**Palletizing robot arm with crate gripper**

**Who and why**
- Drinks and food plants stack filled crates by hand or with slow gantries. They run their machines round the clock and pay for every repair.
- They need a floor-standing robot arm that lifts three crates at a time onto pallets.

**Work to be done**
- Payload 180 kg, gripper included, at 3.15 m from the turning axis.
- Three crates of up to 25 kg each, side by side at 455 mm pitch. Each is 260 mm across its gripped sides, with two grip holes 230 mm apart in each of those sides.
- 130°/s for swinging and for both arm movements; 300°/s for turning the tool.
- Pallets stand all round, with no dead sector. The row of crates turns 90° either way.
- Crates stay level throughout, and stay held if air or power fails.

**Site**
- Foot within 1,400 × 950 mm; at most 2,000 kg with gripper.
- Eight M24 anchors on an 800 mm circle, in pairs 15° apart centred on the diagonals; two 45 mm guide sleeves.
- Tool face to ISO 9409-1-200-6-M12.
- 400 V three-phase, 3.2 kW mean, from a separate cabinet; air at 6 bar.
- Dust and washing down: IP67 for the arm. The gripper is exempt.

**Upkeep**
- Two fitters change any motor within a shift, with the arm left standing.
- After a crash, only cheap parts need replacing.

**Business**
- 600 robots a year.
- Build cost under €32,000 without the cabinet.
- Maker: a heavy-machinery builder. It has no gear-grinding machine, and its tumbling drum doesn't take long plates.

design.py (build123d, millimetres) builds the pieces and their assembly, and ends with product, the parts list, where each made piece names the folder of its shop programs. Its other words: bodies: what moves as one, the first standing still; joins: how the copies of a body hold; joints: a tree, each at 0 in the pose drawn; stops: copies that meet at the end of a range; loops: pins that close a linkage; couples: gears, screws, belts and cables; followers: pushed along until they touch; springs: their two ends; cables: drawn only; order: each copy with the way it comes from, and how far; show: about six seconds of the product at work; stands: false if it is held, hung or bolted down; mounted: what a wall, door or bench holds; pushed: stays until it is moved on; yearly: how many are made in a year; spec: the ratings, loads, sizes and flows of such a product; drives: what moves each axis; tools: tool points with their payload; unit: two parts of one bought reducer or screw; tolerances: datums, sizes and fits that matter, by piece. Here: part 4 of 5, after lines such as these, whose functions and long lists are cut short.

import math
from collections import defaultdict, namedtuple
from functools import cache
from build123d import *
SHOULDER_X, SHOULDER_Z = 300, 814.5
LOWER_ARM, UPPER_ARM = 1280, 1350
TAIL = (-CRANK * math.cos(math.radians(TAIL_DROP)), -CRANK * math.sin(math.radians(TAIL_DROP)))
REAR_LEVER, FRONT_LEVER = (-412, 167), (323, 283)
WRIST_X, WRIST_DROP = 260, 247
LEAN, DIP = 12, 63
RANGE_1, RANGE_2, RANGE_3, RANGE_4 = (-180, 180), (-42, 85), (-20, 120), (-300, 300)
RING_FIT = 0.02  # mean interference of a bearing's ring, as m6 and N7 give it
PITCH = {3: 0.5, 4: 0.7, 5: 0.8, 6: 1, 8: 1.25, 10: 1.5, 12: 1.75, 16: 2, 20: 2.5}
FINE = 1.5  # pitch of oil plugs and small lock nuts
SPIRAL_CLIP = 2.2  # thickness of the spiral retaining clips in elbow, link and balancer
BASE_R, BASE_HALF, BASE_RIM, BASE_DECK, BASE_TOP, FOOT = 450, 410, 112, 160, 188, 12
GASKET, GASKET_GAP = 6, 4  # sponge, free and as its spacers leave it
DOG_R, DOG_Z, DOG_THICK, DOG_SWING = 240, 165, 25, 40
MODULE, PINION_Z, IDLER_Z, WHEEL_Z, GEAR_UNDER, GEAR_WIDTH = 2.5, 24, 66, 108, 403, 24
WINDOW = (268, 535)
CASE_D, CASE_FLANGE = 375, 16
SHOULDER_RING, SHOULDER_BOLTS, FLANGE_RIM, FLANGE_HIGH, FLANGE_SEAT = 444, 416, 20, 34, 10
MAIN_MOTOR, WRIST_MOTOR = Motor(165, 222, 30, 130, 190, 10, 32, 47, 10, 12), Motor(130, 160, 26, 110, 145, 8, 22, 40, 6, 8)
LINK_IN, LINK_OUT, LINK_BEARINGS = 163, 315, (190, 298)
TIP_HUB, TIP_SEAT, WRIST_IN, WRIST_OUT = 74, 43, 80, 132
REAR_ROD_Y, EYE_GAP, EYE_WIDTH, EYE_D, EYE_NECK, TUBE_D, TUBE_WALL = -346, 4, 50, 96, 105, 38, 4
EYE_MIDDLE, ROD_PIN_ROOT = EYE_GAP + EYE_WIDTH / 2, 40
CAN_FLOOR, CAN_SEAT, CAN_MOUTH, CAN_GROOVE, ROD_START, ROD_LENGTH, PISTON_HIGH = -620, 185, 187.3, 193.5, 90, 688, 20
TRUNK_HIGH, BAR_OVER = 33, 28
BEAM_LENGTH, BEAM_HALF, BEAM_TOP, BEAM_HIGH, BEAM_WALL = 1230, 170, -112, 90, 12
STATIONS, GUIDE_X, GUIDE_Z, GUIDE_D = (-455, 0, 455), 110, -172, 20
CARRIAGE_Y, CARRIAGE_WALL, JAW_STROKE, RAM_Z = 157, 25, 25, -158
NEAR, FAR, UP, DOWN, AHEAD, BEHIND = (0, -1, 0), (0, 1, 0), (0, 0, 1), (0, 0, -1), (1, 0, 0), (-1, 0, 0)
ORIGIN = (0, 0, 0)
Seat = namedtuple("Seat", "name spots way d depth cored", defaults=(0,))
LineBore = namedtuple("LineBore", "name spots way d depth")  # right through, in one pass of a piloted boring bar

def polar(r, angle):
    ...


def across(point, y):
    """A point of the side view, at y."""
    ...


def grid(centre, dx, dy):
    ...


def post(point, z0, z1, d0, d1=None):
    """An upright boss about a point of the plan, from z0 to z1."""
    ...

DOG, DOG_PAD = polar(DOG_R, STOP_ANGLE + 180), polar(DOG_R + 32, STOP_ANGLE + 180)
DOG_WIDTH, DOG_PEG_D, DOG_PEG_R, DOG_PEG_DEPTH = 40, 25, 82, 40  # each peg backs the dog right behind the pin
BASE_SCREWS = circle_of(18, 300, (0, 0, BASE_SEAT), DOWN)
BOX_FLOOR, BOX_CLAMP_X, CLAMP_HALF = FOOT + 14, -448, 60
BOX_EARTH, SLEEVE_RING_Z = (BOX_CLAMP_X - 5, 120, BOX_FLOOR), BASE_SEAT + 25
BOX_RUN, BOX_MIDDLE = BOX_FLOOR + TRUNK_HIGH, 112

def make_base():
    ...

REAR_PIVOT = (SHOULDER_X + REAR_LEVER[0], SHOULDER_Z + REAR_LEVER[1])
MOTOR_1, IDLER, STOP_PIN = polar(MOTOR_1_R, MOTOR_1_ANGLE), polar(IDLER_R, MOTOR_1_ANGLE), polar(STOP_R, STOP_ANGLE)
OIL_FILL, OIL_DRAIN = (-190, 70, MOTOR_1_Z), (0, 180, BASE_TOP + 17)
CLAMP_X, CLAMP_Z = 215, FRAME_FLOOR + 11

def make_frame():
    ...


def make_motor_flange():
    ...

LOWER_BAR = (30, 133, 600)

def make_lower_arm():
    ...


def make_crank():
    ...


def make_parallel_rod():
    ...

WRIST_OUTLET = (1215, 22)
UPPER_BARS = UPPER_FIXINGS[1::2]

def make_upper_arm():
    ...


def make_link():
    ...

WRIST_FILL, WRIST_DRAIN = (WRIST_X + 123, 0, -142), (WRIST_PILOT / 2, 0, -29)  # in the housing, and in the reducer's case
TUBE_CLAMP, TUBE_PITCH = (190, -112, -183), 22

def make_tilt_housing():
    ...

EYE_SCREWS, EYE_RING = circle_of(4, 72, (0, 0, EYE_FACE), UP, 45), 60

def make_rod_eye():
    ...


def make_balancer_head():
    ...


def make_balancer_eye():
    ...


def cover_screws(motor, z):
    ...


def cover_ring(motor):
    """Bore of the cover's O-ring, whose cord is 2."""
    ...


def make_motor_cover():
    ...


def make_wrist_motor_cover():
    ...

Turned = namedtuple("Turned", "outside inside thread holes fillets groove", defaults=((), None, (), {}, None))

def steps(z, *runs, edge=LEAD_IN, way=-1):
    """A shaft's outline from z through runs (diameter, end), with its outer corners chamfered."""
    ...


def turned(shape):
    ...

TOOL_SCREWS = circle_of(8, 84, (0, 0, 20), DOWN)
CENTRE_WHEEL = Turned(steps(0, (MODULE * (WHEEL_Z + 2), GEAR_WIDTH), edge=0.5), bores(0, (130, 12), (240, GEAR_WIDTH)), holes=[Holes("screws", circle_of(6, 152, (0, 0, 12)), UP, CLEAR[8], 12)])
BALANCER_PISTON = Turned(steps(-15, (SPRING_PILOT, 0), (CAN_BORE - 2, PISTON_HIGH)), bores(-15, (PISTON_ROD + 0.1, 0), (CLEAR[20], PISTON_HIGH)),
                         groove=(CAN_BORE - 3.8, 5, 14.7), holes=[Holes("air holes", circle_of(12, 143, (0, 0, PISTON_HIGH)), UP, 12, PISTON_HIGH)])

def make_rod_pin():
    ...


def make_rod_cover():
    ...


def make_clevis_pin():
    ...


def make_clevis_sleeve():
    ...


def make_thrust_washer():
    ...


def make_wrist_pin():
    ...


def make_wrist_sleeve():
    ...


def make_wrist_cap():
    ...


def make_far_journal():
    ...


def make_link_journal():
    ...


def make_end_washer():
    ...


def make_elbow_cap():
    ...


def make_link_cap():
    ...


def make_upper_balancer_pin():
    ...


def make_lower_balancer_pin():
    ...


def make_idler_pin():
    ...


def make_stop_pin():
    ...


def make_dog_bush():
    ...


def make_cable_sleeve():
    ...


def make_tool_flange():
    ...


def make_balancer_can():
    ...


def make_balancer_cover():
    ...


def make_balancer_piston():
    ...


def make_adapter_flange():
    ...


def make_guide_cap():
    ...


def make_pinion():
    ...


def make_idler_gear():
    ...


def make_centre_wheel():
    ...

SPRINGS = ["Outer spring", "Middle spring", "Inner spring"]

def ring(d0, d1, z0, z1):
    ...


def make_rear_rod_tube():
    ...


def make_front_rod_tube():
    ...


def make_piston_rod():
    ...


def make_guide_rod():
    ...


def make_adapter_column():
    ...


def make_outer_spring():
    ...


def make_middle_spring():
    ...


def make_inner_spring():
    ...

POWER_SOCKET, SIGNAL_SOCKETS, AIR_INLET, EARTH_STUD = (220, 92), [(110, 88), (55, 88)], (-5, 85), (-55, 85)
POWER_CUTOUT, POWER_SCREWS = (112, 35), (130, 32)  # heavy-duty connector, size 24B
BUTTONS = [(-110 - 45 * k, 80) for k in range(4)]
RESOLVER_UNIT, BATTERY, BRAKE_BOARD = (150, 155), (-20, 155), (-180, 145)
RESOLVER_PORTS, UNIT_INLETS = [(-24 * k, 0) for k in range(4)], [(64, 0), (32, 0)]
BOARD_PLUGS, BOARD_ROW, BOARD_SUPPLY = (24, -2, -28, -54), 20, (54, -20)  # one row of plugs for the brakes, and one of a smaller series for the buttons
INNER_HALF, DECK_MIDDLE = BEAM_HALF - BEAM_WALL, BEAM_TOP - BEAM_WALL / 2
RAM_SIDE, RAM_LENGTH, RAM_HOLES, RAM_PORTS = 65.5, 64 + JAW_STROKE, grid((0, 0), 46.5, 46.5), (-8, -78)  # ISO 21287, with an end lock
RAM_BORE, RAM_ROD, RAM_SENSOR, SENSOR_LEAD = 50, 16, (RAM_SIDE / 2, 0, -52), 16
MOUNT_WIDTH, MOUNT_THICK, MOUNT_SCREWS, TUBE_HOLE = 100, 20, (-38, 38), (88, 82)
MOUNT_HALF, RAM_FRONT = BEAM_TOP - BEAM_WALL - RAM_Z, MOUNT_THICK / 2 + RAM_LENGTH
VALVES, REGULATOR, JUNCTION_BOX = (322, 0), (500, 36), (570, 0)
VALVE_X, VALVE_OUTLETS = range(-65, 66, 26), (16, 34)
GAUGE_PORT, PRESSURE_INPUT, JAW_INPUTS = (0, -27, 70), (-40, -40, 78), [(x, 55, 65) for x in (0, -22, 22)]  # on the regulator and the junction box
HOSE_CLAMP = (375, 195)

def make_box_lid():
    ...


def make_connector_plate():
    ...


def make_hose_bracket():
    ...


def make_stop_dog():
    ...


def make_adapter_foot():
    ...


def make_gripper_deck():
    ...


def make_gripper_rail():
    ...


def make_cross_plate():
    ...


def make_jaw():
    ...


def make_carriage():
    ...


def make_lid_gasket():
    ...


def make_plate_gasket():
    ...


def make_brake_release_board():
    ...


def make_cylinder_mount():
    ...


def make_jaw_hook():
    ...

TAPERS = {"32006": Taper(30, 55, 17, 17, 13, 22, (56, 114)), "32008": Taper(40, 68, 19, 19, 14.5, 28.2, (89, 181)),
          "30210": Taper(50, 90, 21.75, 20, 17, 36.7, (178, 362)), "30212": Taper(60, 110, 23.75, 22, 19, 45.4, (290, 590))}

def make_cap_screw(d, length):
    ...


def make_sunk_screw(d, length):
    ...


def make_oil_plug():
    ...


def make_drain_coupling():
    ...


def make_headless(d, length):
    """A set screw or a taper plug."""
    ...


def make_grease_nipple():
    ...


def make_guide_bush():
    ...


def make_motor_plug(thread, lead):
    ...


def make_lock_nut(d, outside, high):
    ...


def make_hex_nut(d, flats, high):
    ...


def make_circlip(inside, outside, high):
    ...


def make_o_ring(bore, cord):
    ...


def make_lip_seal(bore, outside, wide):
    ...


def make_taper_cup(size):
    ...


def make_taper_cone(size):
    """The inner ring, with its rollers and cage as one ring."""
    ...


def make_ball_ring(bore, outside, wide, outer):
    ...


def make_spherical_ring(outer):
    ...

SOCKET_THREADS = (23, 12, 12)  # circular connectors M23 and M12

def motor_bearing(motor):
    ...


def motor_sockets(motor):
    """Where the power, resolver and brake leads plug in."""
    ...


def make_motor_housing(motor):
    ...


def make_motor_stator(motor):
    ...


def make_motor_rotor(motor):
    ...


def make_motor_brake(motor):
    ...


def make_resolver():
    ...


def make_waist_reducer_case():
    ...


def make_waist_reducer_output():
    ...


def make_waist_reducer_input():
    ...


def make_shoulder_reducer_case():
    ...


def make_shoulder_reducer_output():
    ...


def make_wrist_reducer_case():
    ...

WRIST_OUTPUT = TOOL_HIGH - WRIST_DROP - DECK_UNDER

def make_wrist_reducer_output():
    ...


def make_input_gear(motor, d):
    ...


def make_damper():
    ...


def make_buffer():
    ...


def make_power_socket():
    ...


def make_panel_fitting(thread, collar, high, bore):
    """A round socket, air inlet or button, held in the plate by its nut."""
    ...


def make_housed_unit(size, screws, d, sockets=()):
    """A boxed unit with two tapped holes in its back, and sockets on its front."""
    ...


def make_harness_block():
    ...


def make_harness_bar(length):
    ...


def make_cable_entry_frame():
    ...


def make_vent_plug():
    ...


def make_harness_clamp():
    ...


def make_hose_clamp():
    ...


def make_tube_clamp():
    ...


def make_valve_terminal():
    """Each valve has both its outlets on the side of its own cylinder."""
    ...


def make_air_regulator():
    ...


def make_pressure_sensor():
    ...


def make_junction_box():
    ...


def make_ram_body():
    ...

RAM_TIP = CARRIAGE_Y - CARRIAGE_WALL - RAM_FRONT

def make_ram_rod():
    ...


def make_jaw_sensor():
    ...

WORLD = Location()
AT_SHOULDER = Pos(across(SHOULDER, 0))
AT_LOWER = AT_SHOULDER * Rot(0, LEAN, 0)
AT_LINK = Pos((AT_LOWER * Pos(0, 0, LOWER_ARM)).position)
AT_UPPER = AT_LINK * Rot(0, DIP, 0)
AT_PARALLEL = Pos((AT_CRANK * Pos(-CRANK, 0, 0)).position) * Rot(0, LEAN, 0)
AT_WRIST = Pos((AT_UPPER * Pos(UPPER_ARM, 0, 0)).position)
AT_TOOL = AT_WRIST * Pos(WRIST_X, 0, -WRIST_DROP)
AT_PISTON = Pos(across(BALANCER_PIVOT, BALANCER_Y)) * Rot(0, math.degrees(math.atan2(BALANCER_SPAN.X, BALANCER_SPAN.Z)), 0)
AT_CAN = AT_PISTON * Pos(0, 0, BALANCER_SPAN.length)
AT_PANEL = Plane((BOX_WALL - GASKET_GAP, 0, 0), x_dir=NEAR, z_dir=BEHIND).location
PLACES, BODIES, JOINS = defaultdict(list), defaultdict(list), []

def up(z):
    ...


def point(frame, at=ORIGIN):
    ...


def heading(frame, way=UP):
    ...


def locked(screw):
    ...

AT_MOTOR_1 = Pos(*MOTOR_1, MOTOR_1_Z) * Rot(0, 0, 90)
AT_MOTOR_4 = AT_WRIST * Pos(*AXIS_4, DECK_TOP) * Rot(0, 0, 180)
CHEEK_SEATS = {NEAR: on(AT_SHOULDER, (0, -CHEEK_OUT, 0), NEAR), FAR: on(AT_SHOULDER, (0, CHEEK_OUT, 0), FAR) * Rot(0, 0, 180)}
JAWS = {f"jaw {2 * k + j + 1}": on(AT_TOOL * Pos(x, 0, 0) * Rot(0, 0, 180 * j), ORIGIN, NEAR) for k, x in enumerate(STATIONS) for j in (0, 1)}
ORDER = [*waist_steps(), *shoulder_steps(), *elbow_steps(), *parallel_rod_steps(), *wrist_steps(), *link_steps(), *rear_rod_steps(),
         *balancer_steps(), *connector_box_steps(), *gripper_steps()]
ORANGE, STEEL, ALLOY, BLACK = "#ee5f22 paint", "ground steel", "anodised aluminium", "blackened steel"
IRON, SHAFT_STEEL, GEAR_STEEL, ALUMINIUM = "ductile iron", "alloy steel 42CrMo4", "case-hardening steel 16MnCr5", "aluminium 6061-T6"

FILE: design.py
MADE = [
    (IRON, ORANGE, ["Base", "Frame", "Motor flange", "Lower arm", "Crank", "Parallel rod", "Upper arm", "Link", "Tilt housing", "Balancer eye"]),
    ("cast steel", ORANGE, ["Rod eye", "Balancer head"]),
    ("aluminium A356", ORANGE, ["Motor cover", "Wrist motor cover"]),
    (SHAFT_STEEL, STEEL, ["Rod pin", "Clevis sleeve", "Wrist sleeve", "Far journal", "Link journal", "End washer", "Upper balancer pin", "Lower balancer pin", "Idler pin", "Dog bush"]),
    (SHAFT_STEEL, ORANGE, ["Clevis pin", "Wrist pin", "Stop dog"]),
    (SHAFT_STEEL, BLACK, ["Stop pin"]),
    (GEAR_STEEL, STEEL, ["Pinion", "Idler gear", "Centre wheel"]),
    ("structural steel S355", ORANGE, ["Rear rod tube", "Front rod tube", "Balancer can", "Balancer cover", "Rod cover", "Wrist cap", "Elbow cap", "Link cap"]),
    ("steel C45", BLACK, ["Tool flange", "Balancer piston"]),
    ("hardened shaft steel", ORANGE, ["Piston rod"]),  # hard chromed; only the end that never enters the can is painted
    ("hardened shaft steel", STEEL, ["Guide rod"]),
    ("spring steel", BLACK, SPRINGS),
    ("mild steel S235", ORANGE, ["Box lid", "Connector plate"]),
    ("mild steel S235", "black paint", ["Hose bracket"]),
    ("FR4", "green plastic", ["Brake release board"]),
    ("stainless steel 304", "stainless steel", ["Adapter flange", "Adapter column", "Adapter foot"]),
    (ALUMINIUM, ALLOY, ["Cable sleeve", "Gripper deck", "Gripper rail", "Cross plate", "Jaw", "Carriage", "Jaw hook", "Guide cap", "Cylinder mount"]),
    ("foam", "black rubber", ["Lid gasket", "Plate gasket"]),  # closed-cell EPDM sponge
    ("acetal (POM)", "black plastic", ["Thrust washer"]),
]


def bought(name, grams, finish=STEEL, material="steel", threads=()):
    return {"bought": name, "grams": grams, "finish": finish, "material": material, **({"threads": list(threads)} if threads else {})}


def threaded(spots, d, z0, z1, pitch=None, male=False):
    return [{"male": male, "d": d, "pitch": pitch or PITCH[d], "from": [p[0], p[1], z0], "to": [p[0], p[1], z1]} for p in spots]


def port(at, way, d, pitch, depth):
    return {"male": False, "d": d, "pitch": pitch, "from": list(at), "to": list(Vector(at) - Vector(way) * depth)}


def sealing_screw(d, length, grams):
    return bought(f"socket cap screw M{d}x{length}, self-sealing head, locking patch", grams, "stainless steel", "stainless steel", threaded([ORIGIN], d, 0, -length, male=True))


def both_rings(piece, name, outer, inner):
    return {f"{piece} outer ring": bought(name, outer, material="bearing steel 100Cr6"), f"{piece} inner ring": bought(name, inner, material="bearing steel 100Cr6")}


def taper_rings(piece, size):
    t = TAPERS[size]
    return both_rings(piece, f"taper roller bearing {size}, {t.bore} x {t.outside} x {t.width}", *t.grams)


def bore_clip(name, grams):
    return {**bought(name, grams, BLACK, "spring steel"), "flexible": True}


def lip_seal(name, grams):
    return bought(name, grams, "black rubber", "rubber NBR")


def motor_pieces(kind, motor, name, housing, stator, rotor, brake, race):
    sockets = [port(at, NEAR, d, 1, 12) for at, d in zip(motor_sockets(motor), SOCKET_THREADS)]
    return {f"{kind} housing": bought(name, housing, ORANGE, "aluminium", threaded(cover_screws(motor, 0), 5, motor.length, motor.length - 14) + sockets),
            f"{kind} stator": bought(name, stator, "copper"), f"{kind} brake": bought(name, brake, BLACK),
            f"{kind} rotor": bought(name, rotor, threads=threaded([ORIGIN], motor.centre, -motor.reach, 2 * motor.centre - motor.reach)),
            f"{kind} resolver": bought(name, 200, "brass"), **both_rings(f"{kind} bearing", name, race, race), f"{kind} O-ring": {"bought": f"ORING {motor.pilot - 4}x2.5"}}


WAIST_REDUCER = "hollow cycloidal reducer, RV-500C class, ratio 37.34, 4900 N m, with main bearings"
SHOULDER_REDUCER = "cycloidal reducer, RV-700N class, ratio 183, 7000 N m, with main bearings and a through-bolted output"
WRIST_REDUCER = "cycloidal reducer, RV-60N class, ratio 81, 600 N m, with main bearings"
JAW_CYLINDER = "compact air cylinder 50 x 25, ISO 21287, inside thread M10, with push-in flow controls and a rear end lock of 2000 N, pulls 881 N at 5 bar"
PIECES = {
    **{name: {"folder": name.lower().replace(" ", "_"), "material": material, "finish": finish} for material, finish, names in MADE for name in names},
    **{name: {"bought": f"{standard} {name.split(',')[0].split()[-1]}"}
       for kind, standard in (("Screw", "ISO4762"), ("Sunk screw", "ISO10642"), ("Set screw", "ISO4026")) for name in PLACES if name.startswith(kind)},
    "Sealing screw M3x8": sealing_screw(3, 8, 1), "Sealing screw M4x10": sealing_screw(4, 10, 2), "Sealing screw M5x12": sealing_screw(5, 12, 3),
    "Sealing screw M6x16": sealing_screw(6, 16, 6), "Earth screw": sealing_screw(8, 20, 13),
    **motor_pieces("Main motor", MAIN_MOTOR, "AC servo motor 400 V 5.5 kW, 36 N m at 1500 rpm, up to 4200 rpm, with resolver, thermistor and 24 V brake 60 N m", 5500, 7500, 7000, 2300, 145),
    **motor_pieces("Wrist motor", WRIST_MOTOR, "AC servo motor 400 V 1.8 kW, 8 N m at 2150 rpm, up to 4200 rpm, with resolver, thermistor and 24 V brake 12 N m", 2900, 2300, 1800, 1200, 65),
    "Waist reducer case": bought(WAIST_REDUCER, 85000, ORANGE),
    "Waist reducer output": bought(WAIST_REDUCER, 90000, ORANGE, threads=[*threaded(BASE_SCREWS, 16, BASE_TOP, BASE_TOP + 30), port(OIL_DRAIN, FAR, 20, FINE, 15)]),
    "Waist reducer input": bought(WAIST_REDUCER, 2800, threads=threaded(CENTRE_WHEEL.holes[0].spots, 8, GEAR_UNDER, GEAR_UNDER - 17)),
    "Waist reducer seal": lip_seal(WAIST_REDUCER, 350), **both_rings("Waist main bearing", WAIST_REDUCER, 2100, 3000), **both_rings("Waist input bearing", WAIST_REDUCER, 230, 300),
    "Shoulder reducer case": bought(SHOULDER_REDUCER, 33000, ORANGE),
    "Shoulder reducer output": bought(SHOULDER_REDUCER, 57000),
    "Hub screw": bought("socket cap screw M16x150, class 12.9, self-sealing head, locking patch", 275, BLACK, threads=threaded([ORIGIN], 16, -106, -150, male=True)),
    "Shoulder input gear": bought(SHOULDER_REDUCER, 450),
    "Shoulder reducer seal": lip_seal(SHOULDER_REDUCER, 300), **both_rings("Shoulder main bearing", SHOULDER_REDUCER, 1500, 2200),
    "Wrist reducer case": bought(WRIST_REDUCER, 3700, BLACK, threads=[port(WRIST_DRAIN, AHEAD, 10, 1, 11)]),
    "Wrist reducer output": bought(WRIST_REDUCER, 4300, BLACK, threads=threaded(TOOL_SCREWS, 10, WRIST_OUTPUT, WRIST_OUTPUT + 21)),
    "Wrist input gear": bought(WRIST_REDUCER, 180),
    "Wrist reducer seal": lip_seal(WRIST_REDUCER, 40), **both_rings("Wrist main bearing", WRIST_REDUCER, 130, 190),
    "Waist O-ring": {"bought": "ORING 505x3"}, "Shoulder O-ring": {"bought": "ORING 370x3"}, "Wrist O-ring": {"bought": "ORING 120x2.5"}, "Crank bearing O-ring": {"bought": "ORING 319x3"},
    "Waist output O-ring": {"bought": "ORING 235x3"}, "Sleeve O-ring": {"bought": "ORING 109x3"}, "Balancer O-ring": {"bought": "ORING 180x3"}, "Rod cover O-ring": {"bought": f"ORING {EYE_RING}x1.5"},
    "Motor cover O-ring": {"bought": f"ORING {cover_ring(MAIN_MOTOR)}x2"}, "Wrist motor cover O-ring": {"bought": f"ORING {cover_ring(WRIST_MOTOR)}x2"},
    **taper_rings("Rod bearing", "32006"), **taper_rings("Wrist bearing", "32008"), **taper_rings("Link bearing", "30210"), **taper_rings("Elbow bearing", "30212"),
    **both_rings("Spherical bearing", "sealed spherical roller bearing BS2-2208-2RS, 40 x 80 x 28", 250, 320),
    **both_rings("Crank bearing", "sealed deep groove ball bearing 61852, 260 x 320 x 28, clearance C4", 2000, 2800),
    **both_rings("Idler bearing", "double row angular contact ball bearing 3205, 25 x 52 x 20.6", 85, 95),
    "Rod seal": lip_seal("rotary shaft seal 35 x 47 x 7, type A, nbr", 12), "Wrist seal": lip_seal("rotary shaft seal 50 x 68 x 8, type A, nbr", 30),
    "Link seal": lip_seal("rotary shaft seal 60 x 90 x 8, type A, nbr", 55), "Sleeve seal": lip_seal("rotary shaft seal 110 x 130 x 12, type A, nbr", 95),
    "Elbow seal": lip_seal("rotary shaft seal 80 x 110 x 10, type A, nbr", 80),
    "Rod shim": bought("shim ring DIN 988 45 x 55 x 1", 6), "Link shim": bought("shim ring DIN 988 30 x 42 x 1", 5), "Elbow shim": bought("shim ring DIN 988 40 x 50 x 1", 6),
    "Rod nut": bought("self-locking bearing nut KMK5, M25x1.5", 30, threads=threaded([ORIGIN], 25, 0, 9, FINE)),
    "Pin nut": bought("self-locking bearing nut KMK7, M35x1.5", 70, threads=threaded([ORIGIN], 35, 0, 9, FINE)),
    "Ring nut": bought("self-locking bearing nut KMK15, M75x2", 330, threads=threaded([ORIGIN], 75, 0, 14, 2)),
    "Wrist circlip": bore_clip("bore circlip DIN 472 68 x 2.5", 18), "Bearing circlip": bore_clip("bore circlip DIN 472 80 x 2.5", 22),
    "Link circlip": bore_clip("spiral retaining clip for a bore of 90, 2.2 thick", 30),
    "Elbow circlip": bore_clip("spiral retaining clip for a bore of 110, 2.2 thick", 42), "Balancer circlip": bore_clip("spiral retaining clip for a bore of 187.3 (7.375 in), 2.2 thick", 92),
    "Balancer bush": bought("PTFE-lined guide bush 70 x 75 x 60", 260, "bronze", "bronze"),
    "Rod wiper": lip_seal("rod wiper ring 70 x 80 x 7, nbr", 25),
    "Piston guide strip": {**bought("piston guide band 9.5 x 1.5 from the roll, bronze-filled PTFE", 25, "bronze", "PTFE"), "flexible": True},
    "Grease nipple": bought("cone-head lubricating nipple, straight, thread M6", 3.1, "zinc steel", threads=threaded([ORIGIN], 6, 0, -5.5, male=True)),
    # A jaw's 720 N put 1230 N on each of a bush's two ball cages, which stand 76 apart and bear 1370 N each.
    "Guide bush": bought("flanged linear ball bush 20 x 40 x 118, triple length, sealed, 1400 N", 720, material="bearing steel 100Cr6"),
    locked("Eye stud"): {"bought": "ROD M20x55"},
    **{locked(name): bought(f"threaded bar DIN 976 M10, {length} long, with a driver slot", length // 2, "zinc steel", threads=threaded([ORIGIN], 10, 0, -length, male=True))
       for name, length in (("Harness bar", 120), ("Long harness bar", 175))},
    "Dog peg": bought("hardened dowel pin 25 m6 x 65", 250, material="bearing steel 100Cr6"), "Tool dowel": {"bought": "ISO2338 12x20"}, "Hub dowel": {"bought": "ISO2338 12x20"},
    "Oil plug": bought("screw plug M20x1.5 with captive seal, hexagon socket 10", 42, ORANGE, threads=threaded([ORIGIN], 20, 0, -13, FINE, True)),
    "Drain coupling": bought("oil drain coupling M20x1.5 with captive seal and cap", 160, BLACK, threads=threaded([ORIGIN], 20, 0, -13, FINE, True)),
    "Wrist oil plug": bought("taper screw plug DIN906 M10x1, steel, hexagon socket 5", 3.9, BLACK, threads=threaded([ORIGIN], 10, 0, -8, 1, True)),
    # Peak torque and weight together press a damper with 81 kN, 24 MPa, straight into its lug; the screws only hold it on.
    "Damper": bought("polyurethane stop damper 64 x 58 x 40 on a steel plate", 305, "black plastic", "polyurethane on steel"),
    "Buffer": bought("stop buffer 50 x 22 with M10 stud", 110, "black rubber", "polyurethane on steel", threaded([ORIGIN], 10, 0, -20, male=True)),
    "Power socket": bought("heavy-duty power connector size 24B, 690 V, 12 poles of 70 A and 18 of 16 A, IP67", 420, "zinc steel", "aluminium", threaded(grid((0, 0), *POWER_SCREWS), 4, 0, 8)),
    "Power plug": bought("keyed servo power plug M23, 630 V 30 A, 70 A for 5 s, IP67", 45, ORANGE, "brass", threaded([ORIGIN], 23, 0, -9, 1, True)),
    "Signal plug": bought("keyed signal plug M12, 8 poles, 30 V 2 A, IP67", 15, ORANGE, "brass", threaded([ORIGIN], 12, 0, -9, 1, True)),
    "Signal socket": bought("circular panel connector M23, 17 poles, 125 V 7 A, IP67", 60, "nickel", "brass", threaded([ORIGIN], 25, 0, -22, FINE, True)),
    "Air inlet": bought("bulkhead air fitting M25x1.5, for hose 16", 70, "nickel", "brass", threaded([ORIGIN], 25, 0, -22, FINE, True)),
    "Socket nut": bought("hex lock nut M25x1.5, 30 across flats, 3.5 high", 8, "nickel", "brass", threaded([ORIGIN], 25, 0, 3.5, FINE)),
    "Brake release button": bought("panel push button 16 mm, momentary, 36 V 3 A, IP67", 18, "stainless steel", "stainless steel", threaded([ORIGIN], 16, 0, -22, 1, True)),
    "Button nut": bought("hex lock nut M16x1, 19 across flats, 2.5 high", 3, "nickel", "brass", threaded([ORIGIN], 16, 0, 2.5, 1)),
    "Base earth screw": {"bought": "ISO4762 M8x12"}, "Earth nut": {"bought": "ISO4032 M8"}, "Earth lug": bought("toothed ring terminal M8, 6 mm2", 2, "brass", "brass"),
    "Gasket spacer": bought("spacer sleeve 6.4 x 10 x 4", 1.5, "stainless steel", "stainless steel"),
    "Vent plug": bought("membrane vent plug M12x1.5, IP68", 12, "stainless steel", "stainless steel", threaded([ORIGIN], 12, 0, -10, FINE, True)),
    "Resolver measurement unit": bought("serial measurement board for 6 resolvers, 24 V 5 W, in its case", 350, "zinc steel", threads=threaded(grid((0, 0), 160, 0), 5, 0, 16)),
    "Backup battery": bought("protected primary backup pack 7.2 V for the turn counters, in its holder", 240, "black plastic", "ABS", threaded(grid((0, 0), 70, 0), 5, 0, 16)),
    "Brake board standoff": bought("brass pillar 15 long, tapped M3 right through", 3, "brass", "brass", threaded([ORIGIN], 3, 0, 15)),
    "Harness clamp": bought("harness saddle clamp 80 x 42 with rubber insert", 260, "zinc steel", "aluminium"),
    "Harness block": bought("split harness clamp block 80 x 56", 65, "black rubber", "rubber NBR"),
    "Cable entry frame": bought("split cable entry frame for an opening of 112 x 46, with face gasket and clamped inserts, IP67", 230, "black plastic", "PA6-GF30"),
    "Hose clamp": bought("conduit clamp for hose 46", 330, "aluminium", "aluminium", threaded(grid((0, 0), 0, 60), 6, 0, 14)),
    "Tube clamp": bought("twin tube clamp 2 x 10", 95, "aluminium", "aluminium"),
    # The valves have two coils and stay as set, so the jaws keep their load when the power fails.
    "Valve terminal": bought("valve terminal, 6 pneumatic solenoid valves 5/2, 24 V DC 12 W", 2400, "black plastic", "aluminium", threaded(grid((0, 0), 150, 0), 6, 0, 16)),
    "Air regulator": bought("air filter regulator G3/8", 600, "#2a7fd0 plastic", "aluminium", [*threaded(grid((0, 0), 0, 36), 6, 0, 16), port(GAUGE_PORT, NEAR, 10, 1, 11)]),
    "Pressure sensor": bought("air pressure sensor M10x1 with captive seal, 24 V, signals under 4 bar", 45, "nickel", "brass", threaded([ORIGIN], 10, 0, -8, 1, True)),
    "Jaw sensor": bought("magnetic cylinder sensor with two switching points, 24 V", 8, "black plastic", "PA6"),
    "Junction box": bought("junction box with hose gland and fieldbus module for 16 inputs, 24 V, IP67", 650, "#2a7fd0 plastic", "aluminium", threaded(grid((0, 0), 0, 80), 6, 0, 16)),
    "Jaw cylinder body": bought(JAW_CYLINDER, 830, ALLOY, "aluminium", [port(RAM_SENSOR, AHEAD, 3, PITCH[3], 6.5)]),
    "Jaw cylinder rod": bought(JAW_CYLINDER, 150, "chrome", threads=threaded([ORIGIN], 10, RAM_TIP, RAM_TIP - 20)),
}
for painted in ("Screw M12x50", "Screw M12x40", "Screw M10x25", "Screw M5x40", "Screw M5x35", "Sunk screw M5x12", "Sunk screw M6x16"):
    PIECES[locked(painted)]["finish"] = ORANGE

# ---------------------------------------------------------------- harness
# Body, frame, x, z and heading of the bundle's middle, which stays on y = 0 from the connector box to the wrist
FRAME_RUN = CLAMP_Z + TRUNK_HIGH
TRUNK = [("base", WORLD, BOX_CLAMP_X - 14, BOX_RUN, 0), ("base", WORLD, -330, BOX_RUN, 0), ("base", WORLD, -85, 45, 0), ("base", WORLD, 0, 130, 90), ("frame", WORLD, 0, 465, 90),
         ("frame", WORLD, 66, 531, 0), ("frame", WORLD, CLAMP_X - 14, FRAME_RUN, 0), ("frame", WORLD, CLAMP_X + 14, FRAME_RUN, 0), ("frame", WORLD, 375, 620, 90),
         ("lower arm", AT_LOWER, 60, 230, 90), ("lower arm", AT_LOWER, LOWER_BAR[0] + BAR_OVER, LOWER_BAR[2], 90), ("lower arm", AT_LOWER, 15, 1010, 118), ("lower arm", AT_LOWER, -118, 1270, 95),
         ("upper arm", AT_UPPER, -152, -25, 90), ("upper arm", AT_UPPER, 0, 165, 10), *[("upper arm", AT_UPPER, x, z - BAR_OVER, 0) for x, z in UPPER_BARS]]
ABOVE_SLEEVE, PAST_CLAMP = 5, 8
# Each lead's place in the bundle: toward the inside of the first bend, along y, and its diameter
LANES = {1: [(-9, -27, 16), (6, -32, 8), (6, -23, 6)], 2: [(-9, -9, 16), (6, -15, 8), (6, -7, 6)], 3: [(-9, 27, 16), (6, 32, 8), (6, 23, 6)], 4: [(-9, 9, 12), (6, 2, 8), (6, 11, 6)]}
TOOL_LANES, AIR_LANES = [(16, 12, 8), (16, 21, 8)], [(16, -11, 10), (16, 1, 10)]
BUNDLE = [*[lead for leads in LANES.values() for lead in leads], *TOOL_LANES, *AIR_LANES]
GREY_LEAD, BLACK_LEAD, ORANGE_LEAD, BLUE_TUBE = "grey plastic", "black rubber", "#ee5f22 plastic", "#2f5fc0 plastic"


def via(body, frame, at, way):
    return [body, point(frame, at), heading(frame, tuple(Vector(way).normalized()))]


def lane(u, v, count=None):
    return [via(body, frame, (x + polar(u, angle + 90)[0], v, z + polar(u, angle + 90)[1]), across(polar(1, angle), 0)) for body, frame, x, z, angle in TRUNK[:count]]


def to_wrist(u, v):
    return [*lane(u, v), via("upper arm", AT_UPPER, (WRIST_OUTLET[0] - v, 64, WRIST_OUTLET[1] + u), (0.3, 1, 0))]


def cable(d, finish, *through):
    return {"d": d, "finish": finish, "through": list(through)}


def panel(spot, depth, shift=(0, 0), way=DOWN):
    """A terminal behind the connector plate."""
    return via("base", AT_PANEL, (spot[0] + shift[0], spot[1] + shift[1], -depth), way)


def jumper(d, start, end, bow):
    """A short lead between two terminals behind the plate."""
    a, b = Vector(panel(*start)[1]), Vector(panel(*end)[1])
    crown = (max(a.X, b.X) + bow, (a.Y + b.Y) / 2, (a.Z + b.Z) / 2)
    return cable(d, GREY_LEAD, panel(*start), via("base", WORLD, crown, (0, b.Y - a.Y, b.Z - a.Z)), panel(*end, way=UP))


def board_plug(x, y):
    return BRAKE_BOARD, 17, (x, -y)


def motor_leads(axis):
    """Power with thermistor, resolver and brake."""
    body, frame, motor = {1: ("frame", AT_MOTOR_1, MAIN_MOTOR), 4: ("wrist", AT_MOTOR_4, WRIST_MOTOR)}.get(axis) or (
        "frame", CHEEK_SEATS[NEAR if axis == 2 else FAR] * up(CASE_FLANGE + FLANGE_HIGH), MAIN_MOTOR)
    starts = [panel(POWER_SOCKET, 15, (21 * axis - 63, 0)), panel(RESOLVER_UNIT, 90, RESOLVER_PORTS[axis - 1]), panel(*board_plug(BOARD_PLUGS[axis - 1], -BOARD_ROW))]
    leads = []
    for start, (u, v, d), (x, y, z) in zip(starts, LANES[axis], motor_sockets(motor)):
        if axis == 1:
            run = [*lane(u, v, ABOVE_SLEEVE), via("frame", WORLD, (-25 - u, -135 + x / 2, 590), (-0.3, -0.7, 0.6))]
        elif axis == 4:
            run = [*to_wrist(u, v), via("wrist", AT_WRIST, (130, 245 - x / 2, 30), (1, 0, -0.3))]
        else:
            way = 2 * axis - 5
            shift = -way * x / 2
            run = [*lane(u, v, PAST_CLAMP), via("frame", WORLD, (WINDOW[0] + 15 + shift, way * 150, WINDOW[1] - 35), (0, way, 0.3)),
                   via("frame", WORLD, (WINDOW[0] + 15 + shift, way * 295, WINDOW[1] - 10), (0, way, 0)), via("frame", WORLD, (330 + shift, way * 450, 525), (0.2, way, 0.2))]
        leads.append(cable(d, BLACK_LEAD if axis == 4 else ORANGE_LEAD, start, *run, *[via(body, frame, (x, y + depth, z), FAR) for depth in (-22, 12)]))
    return leads


def gripper_lines():
    hose = [via("wrist", AT_WRIST, (HOSE_CLAMP[0], WRIST_OUT + 42, HOSE_CLAMP[1] + z), UP) for z in (-48, 48)]
    hose += [via("wrist", AT_WRIST, (470, 280, 385), (0.65, 0.75, 0)), via("wrist", AT_WRIST, (560, 385, 230), (0.1, 0, -1)), via("tool", AT_TOOL, (450, 270, 290), (0.6, -0.7, -0.3)),
             via("tool", AT_TOOL, (*JUNCTION_BOX, BEAM_TOP + 135), DOWN), via("tool", AT_TOOL, (*JUNCTION_BOX, BEAM_TOP + 95), DOWN)]
    lines = [cable(46, BLACK_LEAD, *hose),
             cable(8, BLACK_LEAD, panel(SIGNAL_SOCKETS[1], 19), *to_wrist(*TOOL_LANES[0][:2]), via("wrist", AT_WRIST, (150, 220, 65), AHEAD), via("wrist", AT_WRIST, (325, 180, 85), (1, -0.2, 0.3)), *hose),
             cable(8, BLACK_LEAD, panel(SIGNAL_SOCKETS[1], 19, (0, 8)), *to_wrist(*TOOL_LANES[1][:2]), via("wrist", AT_WRIST, (150, 235, 55), AHEAD), via("wrist", AT_WRIST, (420, 220, 130), (0.7, -0.3, 0.6)),
                   via("wrist", AT_WRIST, (523, 70, 177), (0.6, -0.7, -0.3)), via("tool", AT_TOOL, (VALVES[0] + VALVE_X[0], 0, BEAM_TOP + 150), DOWN)),
             cable(6, BLACK_LEAD, via("tool", AT_TOOL, (530, -30, BEAM_TOP + 50), BEHIND), via("tool", AT_TOOL, (VALVES[0] + 85, -30, BEAM_TOP + 25), BEHIND)),
             cable(3, BLACK_LEAD, via("tool", AT_TOOL * Pos(*REGULATOR, BEAM_TOP) * Pos(GAUGE_PORT), (0, -30, 0), NEAR), via("tool", AT_TOOL * Pos(*JUNCTION_BOX, BEAM_TOP), PRESSURE_INPUT, AHEAD)),
             cable(10, BLUE_TUBE, via("tool", AT_TOOL, (478, 30, BEAM_TOP + 35), BEHIND), via("tool", AT_TOOL, (VALVES[0] + 85, 30, BEAM_TOP + 25), BEHIND))]
    for (u, v, d), s in zip(AIR_LANES, (-TUBE_PITCH / 2, TUBE_PITCH / 2)):
        round_wrist = [((40, 135 + v, 90), (1, 0, -0.5)), ((100, 50 + v, 20), (-0.1, -0.6, -1)), ((55, v, -75), (-0.4, -0.1, -1)), ((55, v - 70, s - 160), (0.4, -0.8, -0.3)),
                       *[((TUBE_CLAMP[0] + x, TUBE_CLAMP[1] - 13, TUBE_CLAMP[2] + s), AHEAD) for x in (-22, 22)],
                       ((335, -125, s - 146), (0.8, 0.2, 0.5)), ((450, -50, s - 30), (0.3, 0.7, 0.6)), ((500, 150, s), (0.4, 0.8, -0.4))]
        lines.append(cable(d, BLUE_TUBE, panel(AIR_INLET, 19, (-s / 2, 0)), *to_wrist(u, v), *[via("wrist", AT_WRIST, *p) for p in round_wrist],
                           via("tool", AT_TOOL, (440 + s, 230, 50), (0.5, -0.2, -0.8)), via("tool", AT_TOOL, (REGULATOR[0] + s, REGULATOR[1] + 27, BEAM_TOP + 50), NEAR)))
    for k, station in enumerate(STATIONS):
        for way in (-1, 1):
            for j, (end, outlet) in enumerate(zip(RAM_PORTS, VALVE_OUTLETS)):
                x, hole = VALVES[0] + VALVE_X[2 * k + (way > 0)], (station + TUBE_HOLE[0], way * (TUBE_HOLE[1] + 5 - 10 * j))
                run = math.copysign(1, hole[0] - x)
                lines.append(cable(6, BLUE_TUBE, via("tool", AT_TOOL, (x, way * 55, BEAM_TOP + outlet), (0, way, 0)),
                                   *[via("tool", AT_TOOL, (along, way * (118 - 14 * k - 7 * j), BEAM_TOP + 32), (run, 0, 0)) for along in (x + 55 * run, hole[0] - 55 * run)],
                                   via("tool", AT_TOOL, (*hole, DECK_MIDDLE), DOWN), via("tool", AT_TOOL, (station + RAM_SIDE / 2 + 9, way * (RAM_FRONT + end), RAM_Z), BEHIND)))
            (x, y, z), hole = JAW_INPUTS[k], (station + TUBE_HOLE[0] + 9, way * TUBE_HOLE[1])
            along_deck = [via("tool", AT_TOOL, (along, way * (136 - 5 * k), BEAM_TOP + 32), BEHIND) for along in (REGULATOR[0], hole[0] + 60) if hole[0] < REGULATOR[0]]
            lines.append(cable(3, BLACK_LEAD, via("tool", AT_TOOL, (JUNCTION_BOX[0] + x, way * y, BEAM_TOP + z), (0, way, 0)), *along_deck, via("tool", AT_TOOL, (*hole, DECK_MIDDLE), DOWN),
                               via("tool", AT_TOOL, (station + RAM_SENSOR[0] + 7, way * (RAM_FRONT + RAM_SENSOR[2] + SENSOR_LEAD), RAM_Z), BEHIND)))
    return lines


CABLES = [
    *[lead for axis in LANES for lead in motor_leads(axis)],
    *gripper_lines(),
    jumper(6, (SIGNAL_SOCKETS[0], 19, (0, 0)), (RESOLVER_UNIT, 90, UNIT_INLETS[0]), 40),
    jumper(4, (BATTERY, 70, (0, 0)), (RESOLVER_UNIT, 90, UNIT_INLETS[1]), 35),
    jumper(6, (POWER_SOCKET, 15, (42, 8)), board_plug(*BOARD_SUPPLY), 150),
    jumper(5, (POWER_SOCKET, 15, (42, -8)), (EARTH_STUD, 8, (0, 0)), 60),
    cable(5, GREY_LEAD, panel(EARTH_STUD, 8), via("base", WORLD, (BOX_EARTH[0] - 8, BOX_EARTH[1], BOX_FLOOR + 3), AHEAD)),
    *[jumper(3, (button, 19, (0, 0)), board_plug(x, BOARD_ROW), 30) for button, x in zip(BUTTONS, BOARD_PLUGS)],
]


def copies(piece, shape):
    return [frame * shape for frame in PLACES[piece]]


if __name__ == "__main__":
    assembly = Compound(children=[
        *copies("Base", make_base()),  # Base
        *copies("Frame", make_frame()),  # Frame
        *copies("Motor flange", make_motor_flange()),  # Motor flange
        *copies("Lower arm", make_lower_arm()),  # Lower arm
        *copies("Crank", make_crank()),  # Crank
        *copies("Parallel rod", make_parallel_rod()),  # Parallel rod
        *copies("Upper arm", make_upper_arm()),  # Upper arm
        *copies("Link", make_link()),  # Link
        *copies("Tilt housing", make_tilt_housing()),  # Tilt housing
        *copies("Balancer eye", make_balancer_eye()),  # Balancer eye
        *copies("Rod eye", make_rod_eye()),  # Rod eye
        *copies("Balancer head", make_balancer_head()),  # Balancer head
        *copies("Motor cover", make_motor_cover()),  # Motor cover
        *copies("Wrist motor cover", make_wrist_motor_cover()),  # Wrist motor cover
        *copies("Rod pin", make_rod_pin()),  # Rod pin
        *copies("Clevis sleeve", make_clevis_sleeve()),  # Clevis sleeve
        *copies("Wrist sleeve", make_wrist_sleeve()),  # Wrist sleeve
        *copies("Far journal", make_far_journal()),  # Far journal
        *copies("Link journal", make_link_journal()),  # Link journal
        *copies("End washer", make_end_washer()),  # End washer
        *copies("Upper balancer pin", make_upper_balancer_pin()),  # Upper balancer pin
        *copies("Lower balancer pin", make_lower_balancer_pin()),  # Lower balancer pin
        *copies("Idler pin", make_idler_pin()),  # Idler pin
        *copies("Dog bush", make_dog_bush()),  # Dog bush
        *copies("Clevis pin", make_clevis_pin()),  # Clevis pin
        *copies("Wrist pin", make_wrist_pin()),  # Wrist pin
        *copies("Stop dog", make_stop_dog()),  # Stop dog
        *copies("Stop pin", make_stop_pin()),  # Stop pin
        *copies("Pinion", make_pinion()),  # Pinion
        *copies("Idler gear", make_idler_gear()),  # Idler gear
        *copies("Centre wheel", make_centre_wheel()),  # Centre wheel
        *copies("Rear rod tube", make_rear_rod_tube()),  # Rear rod tube
        *copies("Front rod tube", make_front_rod_tube()),  # Front rod tube
        *copies("Balancer can", make_balancer_can()),  # Balancer can
        *copies("Balancer cover", make_balancer_cover()),  # Balancer cover
        *copies("Rod cover", make_rod_cover()),  # Rod cover
        *copies("Wrist cap", make_wrist_cap()),  # Wrist cap
        *copies("Elbow cap", make_elbow_cap()),  # Elbow cap
        *copies("Link cap", make_link_cap()),  # Link cap
        *copies("Tool flange", make_tool_flange()),  # Tool flange
        *copies("Balancer piston", make_balancer_piston()),  # Balancer piston
        *copies("Piston rod", make_piston_rod()),  # Piston rod
        *copies("Guide rod", make_guide_rod()),  # Guide rod
        *copies("Outer spring", make_outer_spring()),  # Outer spring
        *copies("Middle spring", make_middle_spring()),  # Middle spring
        *copies("Inner spring", make_inner_spring()),  # Inner spring
        *copies("Box lid", make_box_lid()),  # Box lid
        *copies("Connector plate", make_connector_plate()),  # Connector plate
        *copies("Hose bracket", make_hose_bracket()),  # Hose bracket
        *copies("Brake release board", make_brake_release_board()),  # Brake release board
        *copies("Adapter flange", make_adapter_flange()),  # Adapter flange
        *copies("Adapter column", make_adapter_column()),  # Adapter column
        *copies("Adapter foot", make_adapter_foot()),  # Adapter foot

        *copies("Cable sleeve", make_cable_sleeve()),  # Cable sleeve
        *copies("Gripper deck", make_gripper_deck()),  # Gripper deck
        *copies("Gripper rail", make_gripper_rail()),  # Gripper rail
        *copies("Cross plate", make_cross_plate()),  # Cross plate
        *copies("Jaw", make_jaw()),  # Jaw
        *copies("Carriage", make_carriage()),  # Carriage
        *copies("Jaw hook", make_jaw_hook()),  # Jaw hook
        *copies("Guide cap", make_guide_cap()),  # Guide cap
        *copies("Cylinder mount", make_cylinder_mount()),  # Cylinder mount
        *copies("Lid gasket", make_lid_gasket()),  # Lid gasket
        *copies("Plate gasket", make_plate_gasket()),  # Plate gasket
        *copies("Thrust washer", make_thrust_washer()),  # Thrust washer
        *copies("Main motor housing", make_motor_housing(MAIN_MOTOR)),  # Main motor housing
        *copies("Main motor stator", make_motor_stator(MAIN_MOTOR)),  # Main motor stator
        *copies("Main motor rotor", make_motor_rotor(MAIN_MOTOR)),  # Main motor rotor
        *copies("Main motor brake", make_motor_brake(MAIN_MOTOR)),  # Main motor brake
        *copies("Main motor resolver", make_resolver()),  # Main motor resolver
        *copies("Main motor O-ring", make_o_ring(126, 2.5)),  # Main motor O-ring
        *copies("Main motor bearing outer ring", make_ball_ring(*motor_bearing(MAIN_MOTOR), outer=True)),  # Main motor bearing outer ring
        *copies("Main motor bearing inner ring", make_ball_ring(*motor_bearing(MAIN_MOTOR), outer=False)),  # Main motor bearing inner ring
        *copies("Wrist motor housing", make_motor_housing(WRIST_MOTOR)),  # Wrist motor housing
        *copies("Wrist motor stator", make_motor_stator(WRIST_MOTOR)),  # Wrist motor stator
        *copies("Wrist motor rotor", make_motor_rotor(WRIST_MOTOR)),  # Wrist motor rotor
        *copies("Wrist motor brake", make_motor_brake(WRIST_MOTOR)),  # Wrist motor brake
        *copies("Wrist motor resolver", make_resolver()),  # Wrist motor resolver
        *copies("Wrist motor O-ring", make_o_ring(106, 2.5)),  # Wrist motor O-ring
        *copies("Wrist motor bearing outer ring", make_ball_ring(*motor_bearing(WRIST_MOTOR), outer=True)),  # Wrist motor bearing outer ring
        *copies("Wrist motor bearing inner ring", make_ball_ring(*motor_bearing(WRIST_MOTOR), outer=False)),  # Wrist motor bearing inner ring
        *copies("Waist reducer case", make_waist_reducer_case()),  # Waist reducer case
        *copies("Waist reducer output", make_waist_reducer_output()),  # Waist reducer output
        *copies("Waist reducer seal", make_lip_seal(349, 380, 12)),  # Waist reducer seal
        *copies("Shoulder reducer case", make_shoulder_reducer_case()),  # Shoulder reducer case
        *copies("Shoulder reducer output", make_shoulder_reducer_output()),  # Shoulder reducer output
        *copies("Shoulder reducer seal", make_lip_seal(299, 330, 12)),  # Shoulder reducer seal
        *copies("Wrist reducer case", make_wrist_reducer_case()),  # Wrist reducer case
        *copies("Wrist reducer output", make_wrist_reducer_output()),  # Wrist reducer output
        *copies("Wrist reducer seal", make_lip_seal(115.4, 132, 8)),  # Wrist reducer seal
        *copies("Waist reducer input", make_waist_reducer_input()),  # Waist reducer input
        *copies("Shoulder input gear", make_input_gear(MAIN_MOTOR, 50)),  # Shoulder input gear
        *copies("Wrist input gear", make_input_gear(WRIST_MOTOR, 34)),  # Wrist input gear
        *copies("Waist main bearing outer ring", make_ball_ring(320, 380, 28, outer=True)),  # Waist main bearing outer ring
        *copies("Waist main bearing inner ring", make_ball_ring(320, 380, 28, outer=False)),  # Waist main bearing inner ring
        *copies("Waist input bearing outer ring", make_ball_ring(120, 150, 16, outer=True)),  # Waist input bearing outer ring
        *copies("Waist input bearing inner ring", make_ball_ring(120, 150, 16, outer=False)),  # Waist input bearing inner ring
        *copies("Shoulder main bearing outer ring", make_ball_ring(270, 330, 24, outer=True)),  # Shoulder main bearing outer ring
        *copies("Shoulder main bearing inner ring", make_ball_ring(270, 330, 24, outer=False)),  # Shoulder main bearing inner ring
        *copies("Wrist main bearing outer ring", make_ball_ring(108, 132, 12, outer=True)),  # Wrist main bearing outer ring
        *copies("Wrist main bearing inner ring", make_ball_ring(108, 132, 12, outer=False)),  # Wrist main bearing inner ring
        *copies("Crank bearing outer ring", make_ball_ring(260, 320, 28, outer=True)),  # Crank bearing outer ring
        *copies("Crank bearing inner ring", make_ball_ring(260, 320, 28, outer=False)),  # Crank bearing inner ring
        *copies("Idler bearing outer ring", make_ball_ring(25, 52, 20.6, outer=True)),  # Idler bearing outer ring
        *copies("Idler bearing inner ring", make_ball_ring(25, 52, 20.6, outer=False)),  # Idler bearing inner ring
        *copies("Rod bearing outer ring", make_taper_cup("32006")),  # Rod bearing outer ring
        *copies("Rod bearing inner ring", make_taper_cone("32006")),  # Rod bearing inner ring
        *copies("Wrist bearing outer ring", make_taper_cup("32008")),  # Wrist bearing outer ring
        *copies("Wrist bearing inner ring", make_taper_cone("32008")),  # Wrist bearing inner ring
        *copies("Link bearing outer ring", make_taper_cup("30210")),  # Link bearing outer ring
        *copies("Link bearing inner ring", make_taper_cone("30210")),  # Link bearing inner ring
        *copies("Elbow bearing outer ring", make_taper_cup("30212")),  # Elbow bearing outer ring
        *copies("Elbow bearing inner ring", make_taper_cone("30212")),  # Elbow bearing inner ring
        *copies("Spherical bearing outer ring", make_spherical_ring(outer=True)),  # Spherical bearing outer ring
        *copies("Spherical bearing inner ring", make_spherical_ring(outer=False)),  # Spherical bearing inner ring
        *copies("Waist O-ring", make_o_ring(505, 3)),  # Waist O-ring
        *copies("Shoulder O-ring", make_o_ring(370, 3)),  # Shoulder O-ring
        *copies("Wrist O-ring", make_o_ring(120, 2.5)),  # Wrist O-ring
        *copies("Rod seal", make_lip_seal(35, 47, 7)),  # Rod seal
        *copies("Wrist seal", make_lip_seal(50, 68, 8)),  # Wrist seal
        *copies("Link seal", make_lip_seal(60, 90, 8)),  # Link seal
        *copies("Sleeve seal", make_lip_seal(109.8, 130, 12)),  # Sleeve seal
        *copies("Rod nut", make_lock_nut(25, 38, 9)),  # Rod nut
        *copies("Pin nut", make_lock_nut(35, 52, 9)),  # Pin nut
        *copies("Ring nut", make_lock_nut(75, 98, 14)),  # Ring nut
        *copies("Bearing circlip", make_circlip(72, 83.5, 2.5)),  # Bearing circlip
        *copies("Elbow circlip", make_circlip(100, 114.5, SPIRAL_CLIP)),  # Elbow circlip
        *copies("Link circlip", make_circlip(82, 94, SPIRAL_CLIP)),  # Link circlip
        *copies("Wrist circlip", make_circlip(60, 71, 2.5)),  # Wrist circlip
        *copies("Balancer circlip", make_circlip(174.5, CAN_GROOVE, SPIRAL_CLIP)),  # Balancer circlip
        *copies("Balancer O-ring", make_o_ring(180, 3)),  # Balancer O-ring
        *copies("Balancer bush", ring(70.1, 75.08, 0, 60)),  # Balancer bush
        *copies("Rod wiper", make_lip_seal(69.8, 80, 7)),  # Rod wiper
        *copies("Piston guide strip", ring(BALANCER_PISTON.groove[0], BALANCER_PISTON.groove[0] + 3, 0, 9.5)),  # Piston guide strip
        *copies("Grease nipple", make_grease_nipple()),  # Grease nipple
        *copies("Guide bush", make_guide_bush()),  # Guide bush
        *copies("Eye stud, thread lock", post(ORIGIN, -55, 0, 20)),  # Eye stud, thread lock
        *copies("Harness bar, thread lock", make_harness_bar(120)),  # Harness bar, thread lock
        *copies("Long harness bar, thread lock", make_harness_bar(175)),  # Long harness bar, thread lock
        *copies("Set screw M6x5, thread lock", make_headless(6, 5)),  # Set screw M6x5, thread lock
        *copies("Set screw M6x8, thread lock", make_headless(6, 8)),  # Set screw M6x8, thread lock
        *copies("Set screw M10x20, thread lock", make_headless(10, 20)),  # Set screw M10x20, thread lock
        *copies("Sealing screw M3x8", make_cap_screw(3, 8)),  # Sealing screw M3x8
        *copies("Sealing screw M4x10", make_cap_screw(4, 10)),  # Sealing screw M4x10
        *copies("Sealing screw M5x12", make_cap_screw(5, 12)),  # Sealing screw M5x12
        *copies("Sealing screw M6x16", make_cap_screw(6, 16)),  # Sealing screw M6x16
        *copies("Waist output O-ring", make_o_ring(235, 3)),  # Waist output O-ring
        *copies("Sleeve O-ring", make_o_ring(109, 3)),  # Sleeve O-ring
        *copies("Crank bearing O-ring", make_o_ring(319, 3)),  # Crank bearing O-ring
        *copies("Rod cover O-ring", make_o_ring(EYE_RING, 1.5)),  # Rod cover O-ring
        *copies("Motor cover O-ring", make_o_ring(cover_ring(MAIN_MOTOR), 2)),  # Motor cover O-ring
        *copies("Wrist motor cover O-ring", make_o_ring(cover_ring(WRIST_MOTOR), 2)),  # Wrist motor cover O-ring
        *copies("Elbow seal", make_lip_seal(79.8, 110, 10)),  # Elbow seal
        *copies("Rod shim", ring(45, 54.9, 0, 1)),  # Rod shim
        *copies("Link shim", ring(30, 42, 0, 1)),  # Link shim
        *copies("Elbow shim", ring(40, 50, 0, 1)),  # Elbow shim
        *copies("Gasket spacer", ring(6.4, 10, 0, GASKET_GAP)),  # Gasket spacer
        *copies("Vent plug", make_vent_plug()),  # Vent plug
        *copies("Earth lug", ring(8.4, 16, 0, 1.5)),  # Earth lug
        *copies("Base earth screw", make_cap_screw(8, 12)),  # Base earth screw
        *copies("Harness block", make_harness_block()),  # Harness block
        *copies("Cable entry frame", make_cable_entry_frame()),  # Cable entry frame
        *copies("Dog peg", turned(Turned(steps(0, (DOG_PEG_D + RING_FIT, DOG_PEG_DEPTH + DOG_THICK))))),  # Dog peg
        *copies("Tool dowel", turned(Turned(steps(0, (12, 20))))),  # Tool dowel
        *copies("Hub dowel", turned(Turned(steps(0, (12, 20))))),  # Hub dowel
        *copies("Hub screw", make_cap_screw(16, 150)),  # Hub screw
        *copies("Oil plug", make_oil_plug()),  # Oil plug
        *copies("Drain coupling", make_drain_coupling()),  # Drain coupling
        *copies("Wrist oil plug", make_headless(10, 8)),  # Wrist oil plug
        *copies("Damper", make_damper()),  # Damper
        *copies("Buffer", make_buffer()),  # Buffer
        *copies("Power socket", make_power_socket()),  # Power socket
        *copies("Power plug", make_motor_plug(23, 16)),  # Power plug
        *copies("Signal plug", make_motor_plug(12, 8)),  # Signal plug
        *copies("Signal socket", make_panel_fitting(25, 32, 24, 20)),  # Signal socket
        *copies("Air inlet", make_panel_fitting(25, 30, 18, 16.7)),  # Air inlet
        *copies("Socket nut", make_hex_nut(25, 30, 3.5)),  # Socket nut
        *copies("Brake release button", make_panel_fitting(16, 19, 5, 12)),  # Brake release button
        *copies("Button nut", make_hex_nut(16, 19, 2.5)),  # Button nut
        *copies("Earth screw", make_cap_screw(8, 20)),  # Earth screw
        *copies("Earth nut", make_hex_nut(8, 13, 6.8)),  # Earth nut
        *copies("Resolver measurement unit", make_housed_unit((180, 44, 90), (160, 0), 5, RESOLVER_PORTS + UNIT_INLETS)),  # Resolver measurement unit
        *copies("Backup battery", make_housed_unit((90, 40, 70), (70, 0), 5, [(0, 0)])),  # Backup battery
        *copies("Brake board standoff", make_hex_nut(3, 5.5, 15)),  # Brake board standoff
        *copies("Harness clamp", make_harness_clamp()),  # Harness clamp
        *copies("Hose clamp", make_hose_clamp()),  # Hose clamp
        *copies("Tube clamp", make_tube_clamp()),  # Tube clamp
        *copies("Valve terminal", make_valve_terminal()),  # Valve terminal
        *copies("Air regulator", make_air_regulator()),  # Air regulator
        *copies("Junction box", make_junction_box()),  # Junction box
        *copies("Jaw cylinder body", make_ram_body()),  # Jaw cylinder body
        *copies("Jaw cylinder rod", make_ram_rod()),  # Jaw cylinder rod
        *copies("Jaw sensor", make_jaw_sensor()),  # Jaw sensor
        *copies("Pressure sensor", make_pressure_sensor()),  # Pressure sensor
        *copies("Screw M3x12, thread lock", make_cap_screw(3, 12)),  # Screw M3x12, thread lock
        *copies("Screw M5x16, thread lock", make_cap_screw(5, 16)),  # Screw M5x16, thread lock
        *copies("Screw M5x35, thread lock", make_cap_screw(5, 35)),  # Screw M5x35, thread lock
        *copies("Screw M5x40, thread lock", make_cap_screw(5, 40)),  # Screw M5x40, thread lock
        *copies("Screw M6x16, thread lock", make_cap_screw(6, 16)),  # Screw M6x16, thread lock
        *copies("Screw M6x20, thread lock", make_cap_screw(6, 20)),  # Screw M6x20, thread lock
        *copies("Screw M6x25, thread lock", make_cap_screw(6, 25)),  # Screw M6x25, thread lock
        *copies("Screw M6x35, thread lock", make_cap_screw(6, 35)),  # Screw M6x35, thread lock
        *copies("Screw M6x100, thread lock", make_cap_screw(6, 100)),  # Screw M6x100, thread lock
        *copies("Screw M8x20, thread lock", make_cap_screw(8, 20)),  # Screw M8x20, thread lock
        *copies("Screw M8x25, thread lock", make_cap_screw(8, 25)),  # Screw M8x25, thread lock
        *copies("Screw M8x30, thread lock", make_cap_screw(8, 30)),  # Screw M8x30, thread lock
        *copies("Screw M10x25, thread lock", make_cap_screw(10, 25)),  # Screw M10x25, thread lock
        *copies("Screw M10x30, thread lock", make_cap_screw(10, 30)),  # Screw M10x30, thread lock
        *copies("Screw M12x25, thread lock", make_cap_screw(12, 25)),  # Screw M12x25, thread lock
        *copies("Screw M12x30, thread lock", make_cap_screw(12, 30)),  # Screw M12x30, thread lock
        *copies("Screw M12x40, thread lock", make_cap_screw(12, 40)),  # Screw M12x40, thread lock
        *copies("Screw M12x50, thread lock", make_cap_screw(12, 50)),  # Screw M12x50, thread lock
        *copies("Screw M16x55, thread lock", make_cap_screw(16, 55)),  # Screw M16x55, thread lock
        *copies("Screw M16x70, thread lock", make_cap_screw(16, 70)),  # Screw M16x70, thread lock
        *copies("Screw M20x50, thread lock", make_cap_screw(20, 50)),  # Screw M20x50, thread lock
        *copies("Screw M20x100, thread lock", make_cap_screw(20, 100)),  # Screw M20x100, thread lock
        *copies("Sunk screw M5x12, thread lock", make_sunk_screw(5, 12)),  # Sunk screw M5x12, thread lock
        *copies("Sunk screw M6x16, thread lock", make_sunk_screw(6, 16)),  # Sunk screw M6x16, thread lock
        *copies("Sunk screw M8x25, thread lock", make_sunk_screw(8, 25)),  # Sunk screw M8x25, thread lock
        *copies("Sunk screw M10x35, thread lock", make_sunk_screw(10, 35)),  # Sunk screw M10x35, thread lock
    ])


def hinge(name, parent, child, frame, at=ORIGIN, axis=FAR, **more):
    return {"name": name, "type": "hinge", "on": parent, "moves": child, "at": point(frame, at), "axis": list(axis), **more}


def from_pose(span, angle):
    return [span[0] - angle, span[1] - angle]


def reach(swing, radius, height, turn):
    x, z = radius - WRIST_X - SHOULDER_X, height + WRIST_DROP - SHOULDER_Z
    span = math.hypot(x, z)
    lean = math.atan2(x, z) - math.acos((LOWER_ARM ** 2 + span ** 2 - UPPER_ARM ** 2) / (2 * LOWER_ARM * span))
    dip = math.atan2(LOWER_ARM * math.cos(lean) - z, x - LOWER_ARM * math.sin(lean))
    return {"axis 1": swing, "axis 2": round(math.degrees(lean) - LEAN, 1), "axis 3": round(math.degrees(dip) - DIP, 1), "axis 4": turn}


def seat_tolerances(cuts, datums=(), located=(), more=()):
    """Every seat's size, a line bore's at both ends; located gives, by name, the zone that holds a seat to the datums."""
    features = [{"at": list(Vector(spot) - Vector(cut.way) * depth), "d": cut.d, "size": "JS7" if cut.d <= 100 or isinstance(cut, LineBore) else "JS8",
                 **({"position": located[cut.name]} if cut.name in located else {})}
                for cut in cuts if isinstance(cut, (Seat, LineBore)) for spot in cut.spots for depth in ((15, cut.depth - 15) if cut.depth > 100 else (0.7 * cut.depth,))]
    return {"general": "ISO 2768-mK", **({"datums": [list(p) for p in datums]} if datums else {}), "features": [*features, *more]}


def spigot_tolerance(cap):
    (r, low), (_, high) = cap.outside[1:3]
    return {"general": "ISO 2768-mK", "features": [{"at": [r, 0, (low + high) / 2], "size": "js7"}]}


WAIST_RATIO, SHOULDER_RATIO, WRIST_RATIO = 37.34, 183, 81
product = {
    "name": "Four-axis palletizing robot arm with crate gripper",
    "yearly": 600,
    "pieces": PIECES,
    "bodies": dict(BODIES),
    "joins": JOINS,
    # The controller also keeps the angle between the arms within 20 and 160 degrees, and the gripper off the base and the lower arm.
    "joints": [
        hinge("axis 1", "base", "frame", WORLD, axis=UP, range=list(RANGE_1)),
        hinge("axis 2", "frame", "lower arm", AT_SHOULDER, range=from_pose(RANGE_2, LEAN), after={"axis 3": sum(RANGE_2) / 2 - DIP}),
        hinge("axis 3", "frame", "crank", AT_SHOULDER, range=from_pose(RANGE_3, DIP), after={"axis 2": sum(RANGE_3) / 2 - LEAN}),
        hinge("elbow", "lower arm", "upper arm", AT_LINK),
        hinge("crank pin", "crank", "parallel rod", AT_PARALLEL),
        hinge("link pivot", "lower arm", "link", AT_LINK, (0, -sum(LINK_BEARINGS) / 2, 0)),
        hinge("rear rod pivot", "frame", "rear rod", WORLD, across(REAR_PIVOT, REAR_ROD_Y - EYE_MIDDLE)),
        hinge("wrist pivot", "upper arm", "wrist", AT_WRIST),
        hinge("front rod pivot", "link", "front rod", AT_LINK, across(FRONT_LEVER, -WRIST_OUT - EYE_MIDDLE)),
        hinge("axis 4", "wrist", "tool", AT_TOOL, (0, 0, 60), UP, range=list(RANGE_4)),  # the robot's own range; the controller's limit for this gripper, with its hoses, is 100 each way
        hinge("balancer pivot", "lower arm", "balancer", AT_CAN),
        {"name": "balancer stroke", "type": "slide", "on": "balancer", "moves": "balancer rod", "at": point(AT_CAN, (0, 0, CAN_FLOOR)), "axis": heading(AT_CAN, DOWN), "range": [-7, 286]},
        hinge("axis 1 wheel", "frame", "axis 1 wheel", up(GEAR_UNDER), axis=UP),
        hinge("axis 1 idler", "frame", "axis 1 idler", Pos(*IDLER, GEAR_UNDER), axis=UP),
        hinge("axis 1 rotor", "frame", "axis 1 rotor", AT_MOTOR_1, axis=UP),
        hinge("axis 2 rotor", "frame", "axis 2 rotor", CHEEK_SEATS[NEAR], (0, 0, 140)),
        hinge("axis 3 rotor", "frame", "axis 3 rotor", CHEEK_SEATS[FAR], (0, 0, 140)),
        hinge("axis 4 rotor", "wrist", "axis 4 rotor", AT_MOTOR_4, axis=UP),
        hinge("stop dog", "base", "stop dog", Pos(*DOG, DOG_Z), axis=UP, range=[-DOG_SWING, DOG_SWING]),
        *[{"name": jaw, "type": "slide", "on": "tool", "moves": jaw, "at": point(frame, (0, GUIDE_Z, CARRIAGE_Y)), "axis": heading(frame, DOWN), "range": [0, JAW_STROKE]} for jaw, frame in JAWS.items()],
    ],
    "loops": [
        {"between": ["parallel rod", "upper arm"], "at": point(AT_UPPER, across(TAIL, 0)), "axis": FAR},
        {"between": ["rear rod", "link"], "at": point(AT_LINK, across(REAR_LEVER, REAR_ROD_Y - EYE_MIDDLE)), "axis": FAR},
        {"between": ["front rod", "wrist"], "at": point(AT_WRIST, across(FRONT_LEVER, -WRIST_OUT - EYE_MIDDLE)), "axis": FAR},
        {"between": ["balancer rod", "frame"], "at": point(AT_PISTON), "axis": FAR},
    ],
    "couples": [
        {"follows": "axis 1 wheel", "drive": "axis 1", "ratio": -WAIST_RATIO, "between": ["Waist reducer input-1", "Waist reducer output-1"], "unit": True},
        {"follows": "axis 1 idler", "drive": "axis 1 wheel", "ratio": -WHEEL_Z / IDLER_Z, "between": ["Idler gear-1", "Centre wheel-1"]},
        {"follows": "axis 1 rotor", "drive": "axis 1 idler", "ratio": -IDLER_Z / PINION_Z, "between": ["Pinion-1", "Idler gear-1"]},
        *[{"follows": f"axis {k + 1} rotor", "drive": f"axis {k + 1}", "ratio": SHOULDER_RATIO, "between": [f"Shoulder input gear-{k}", f"Shoulder reducer output-{k}"], "unit": True} for k in (1, 2)],
        {"follows": "axis 4 rotor", "drive": "axis 4", "ratio": WRIST_RATIO, "between": ["Wrist input gear-1", "Wrist reducer output-1"], "unit": True},
    ],
    "followers": [{"joint": "stop dog", "between": ["Stop dog-1", "Stop pin-1"], "pushed": True}],
    "stops": [
        *[{"joint": "stop dog", "at": angle, "between": ["Stop dog-1", f"Dog peg-{k}"]} for k, angle in ((1, DOG_SWING), (2, -DOG_SWING))],
        *[{"joint": jaw, "at": end, "between": [f"Jaw cylinder rod-{k}", f"Jaw cylinder body-{k}"]} for k, jaw in enumerate(JAWS, 1) for end in (0, JAW_STROKE)],
    ],
    "springs": [{"copy": f"{spring}-1", "from": ["balancer", point(AT_CAN, (0, 0, CAN_FLOOR))], "to": ["balancer rod", point(AT_PISTON, (0, 0, ROD_START + ROD_LENGTH))]} for spring in SPRINGS],
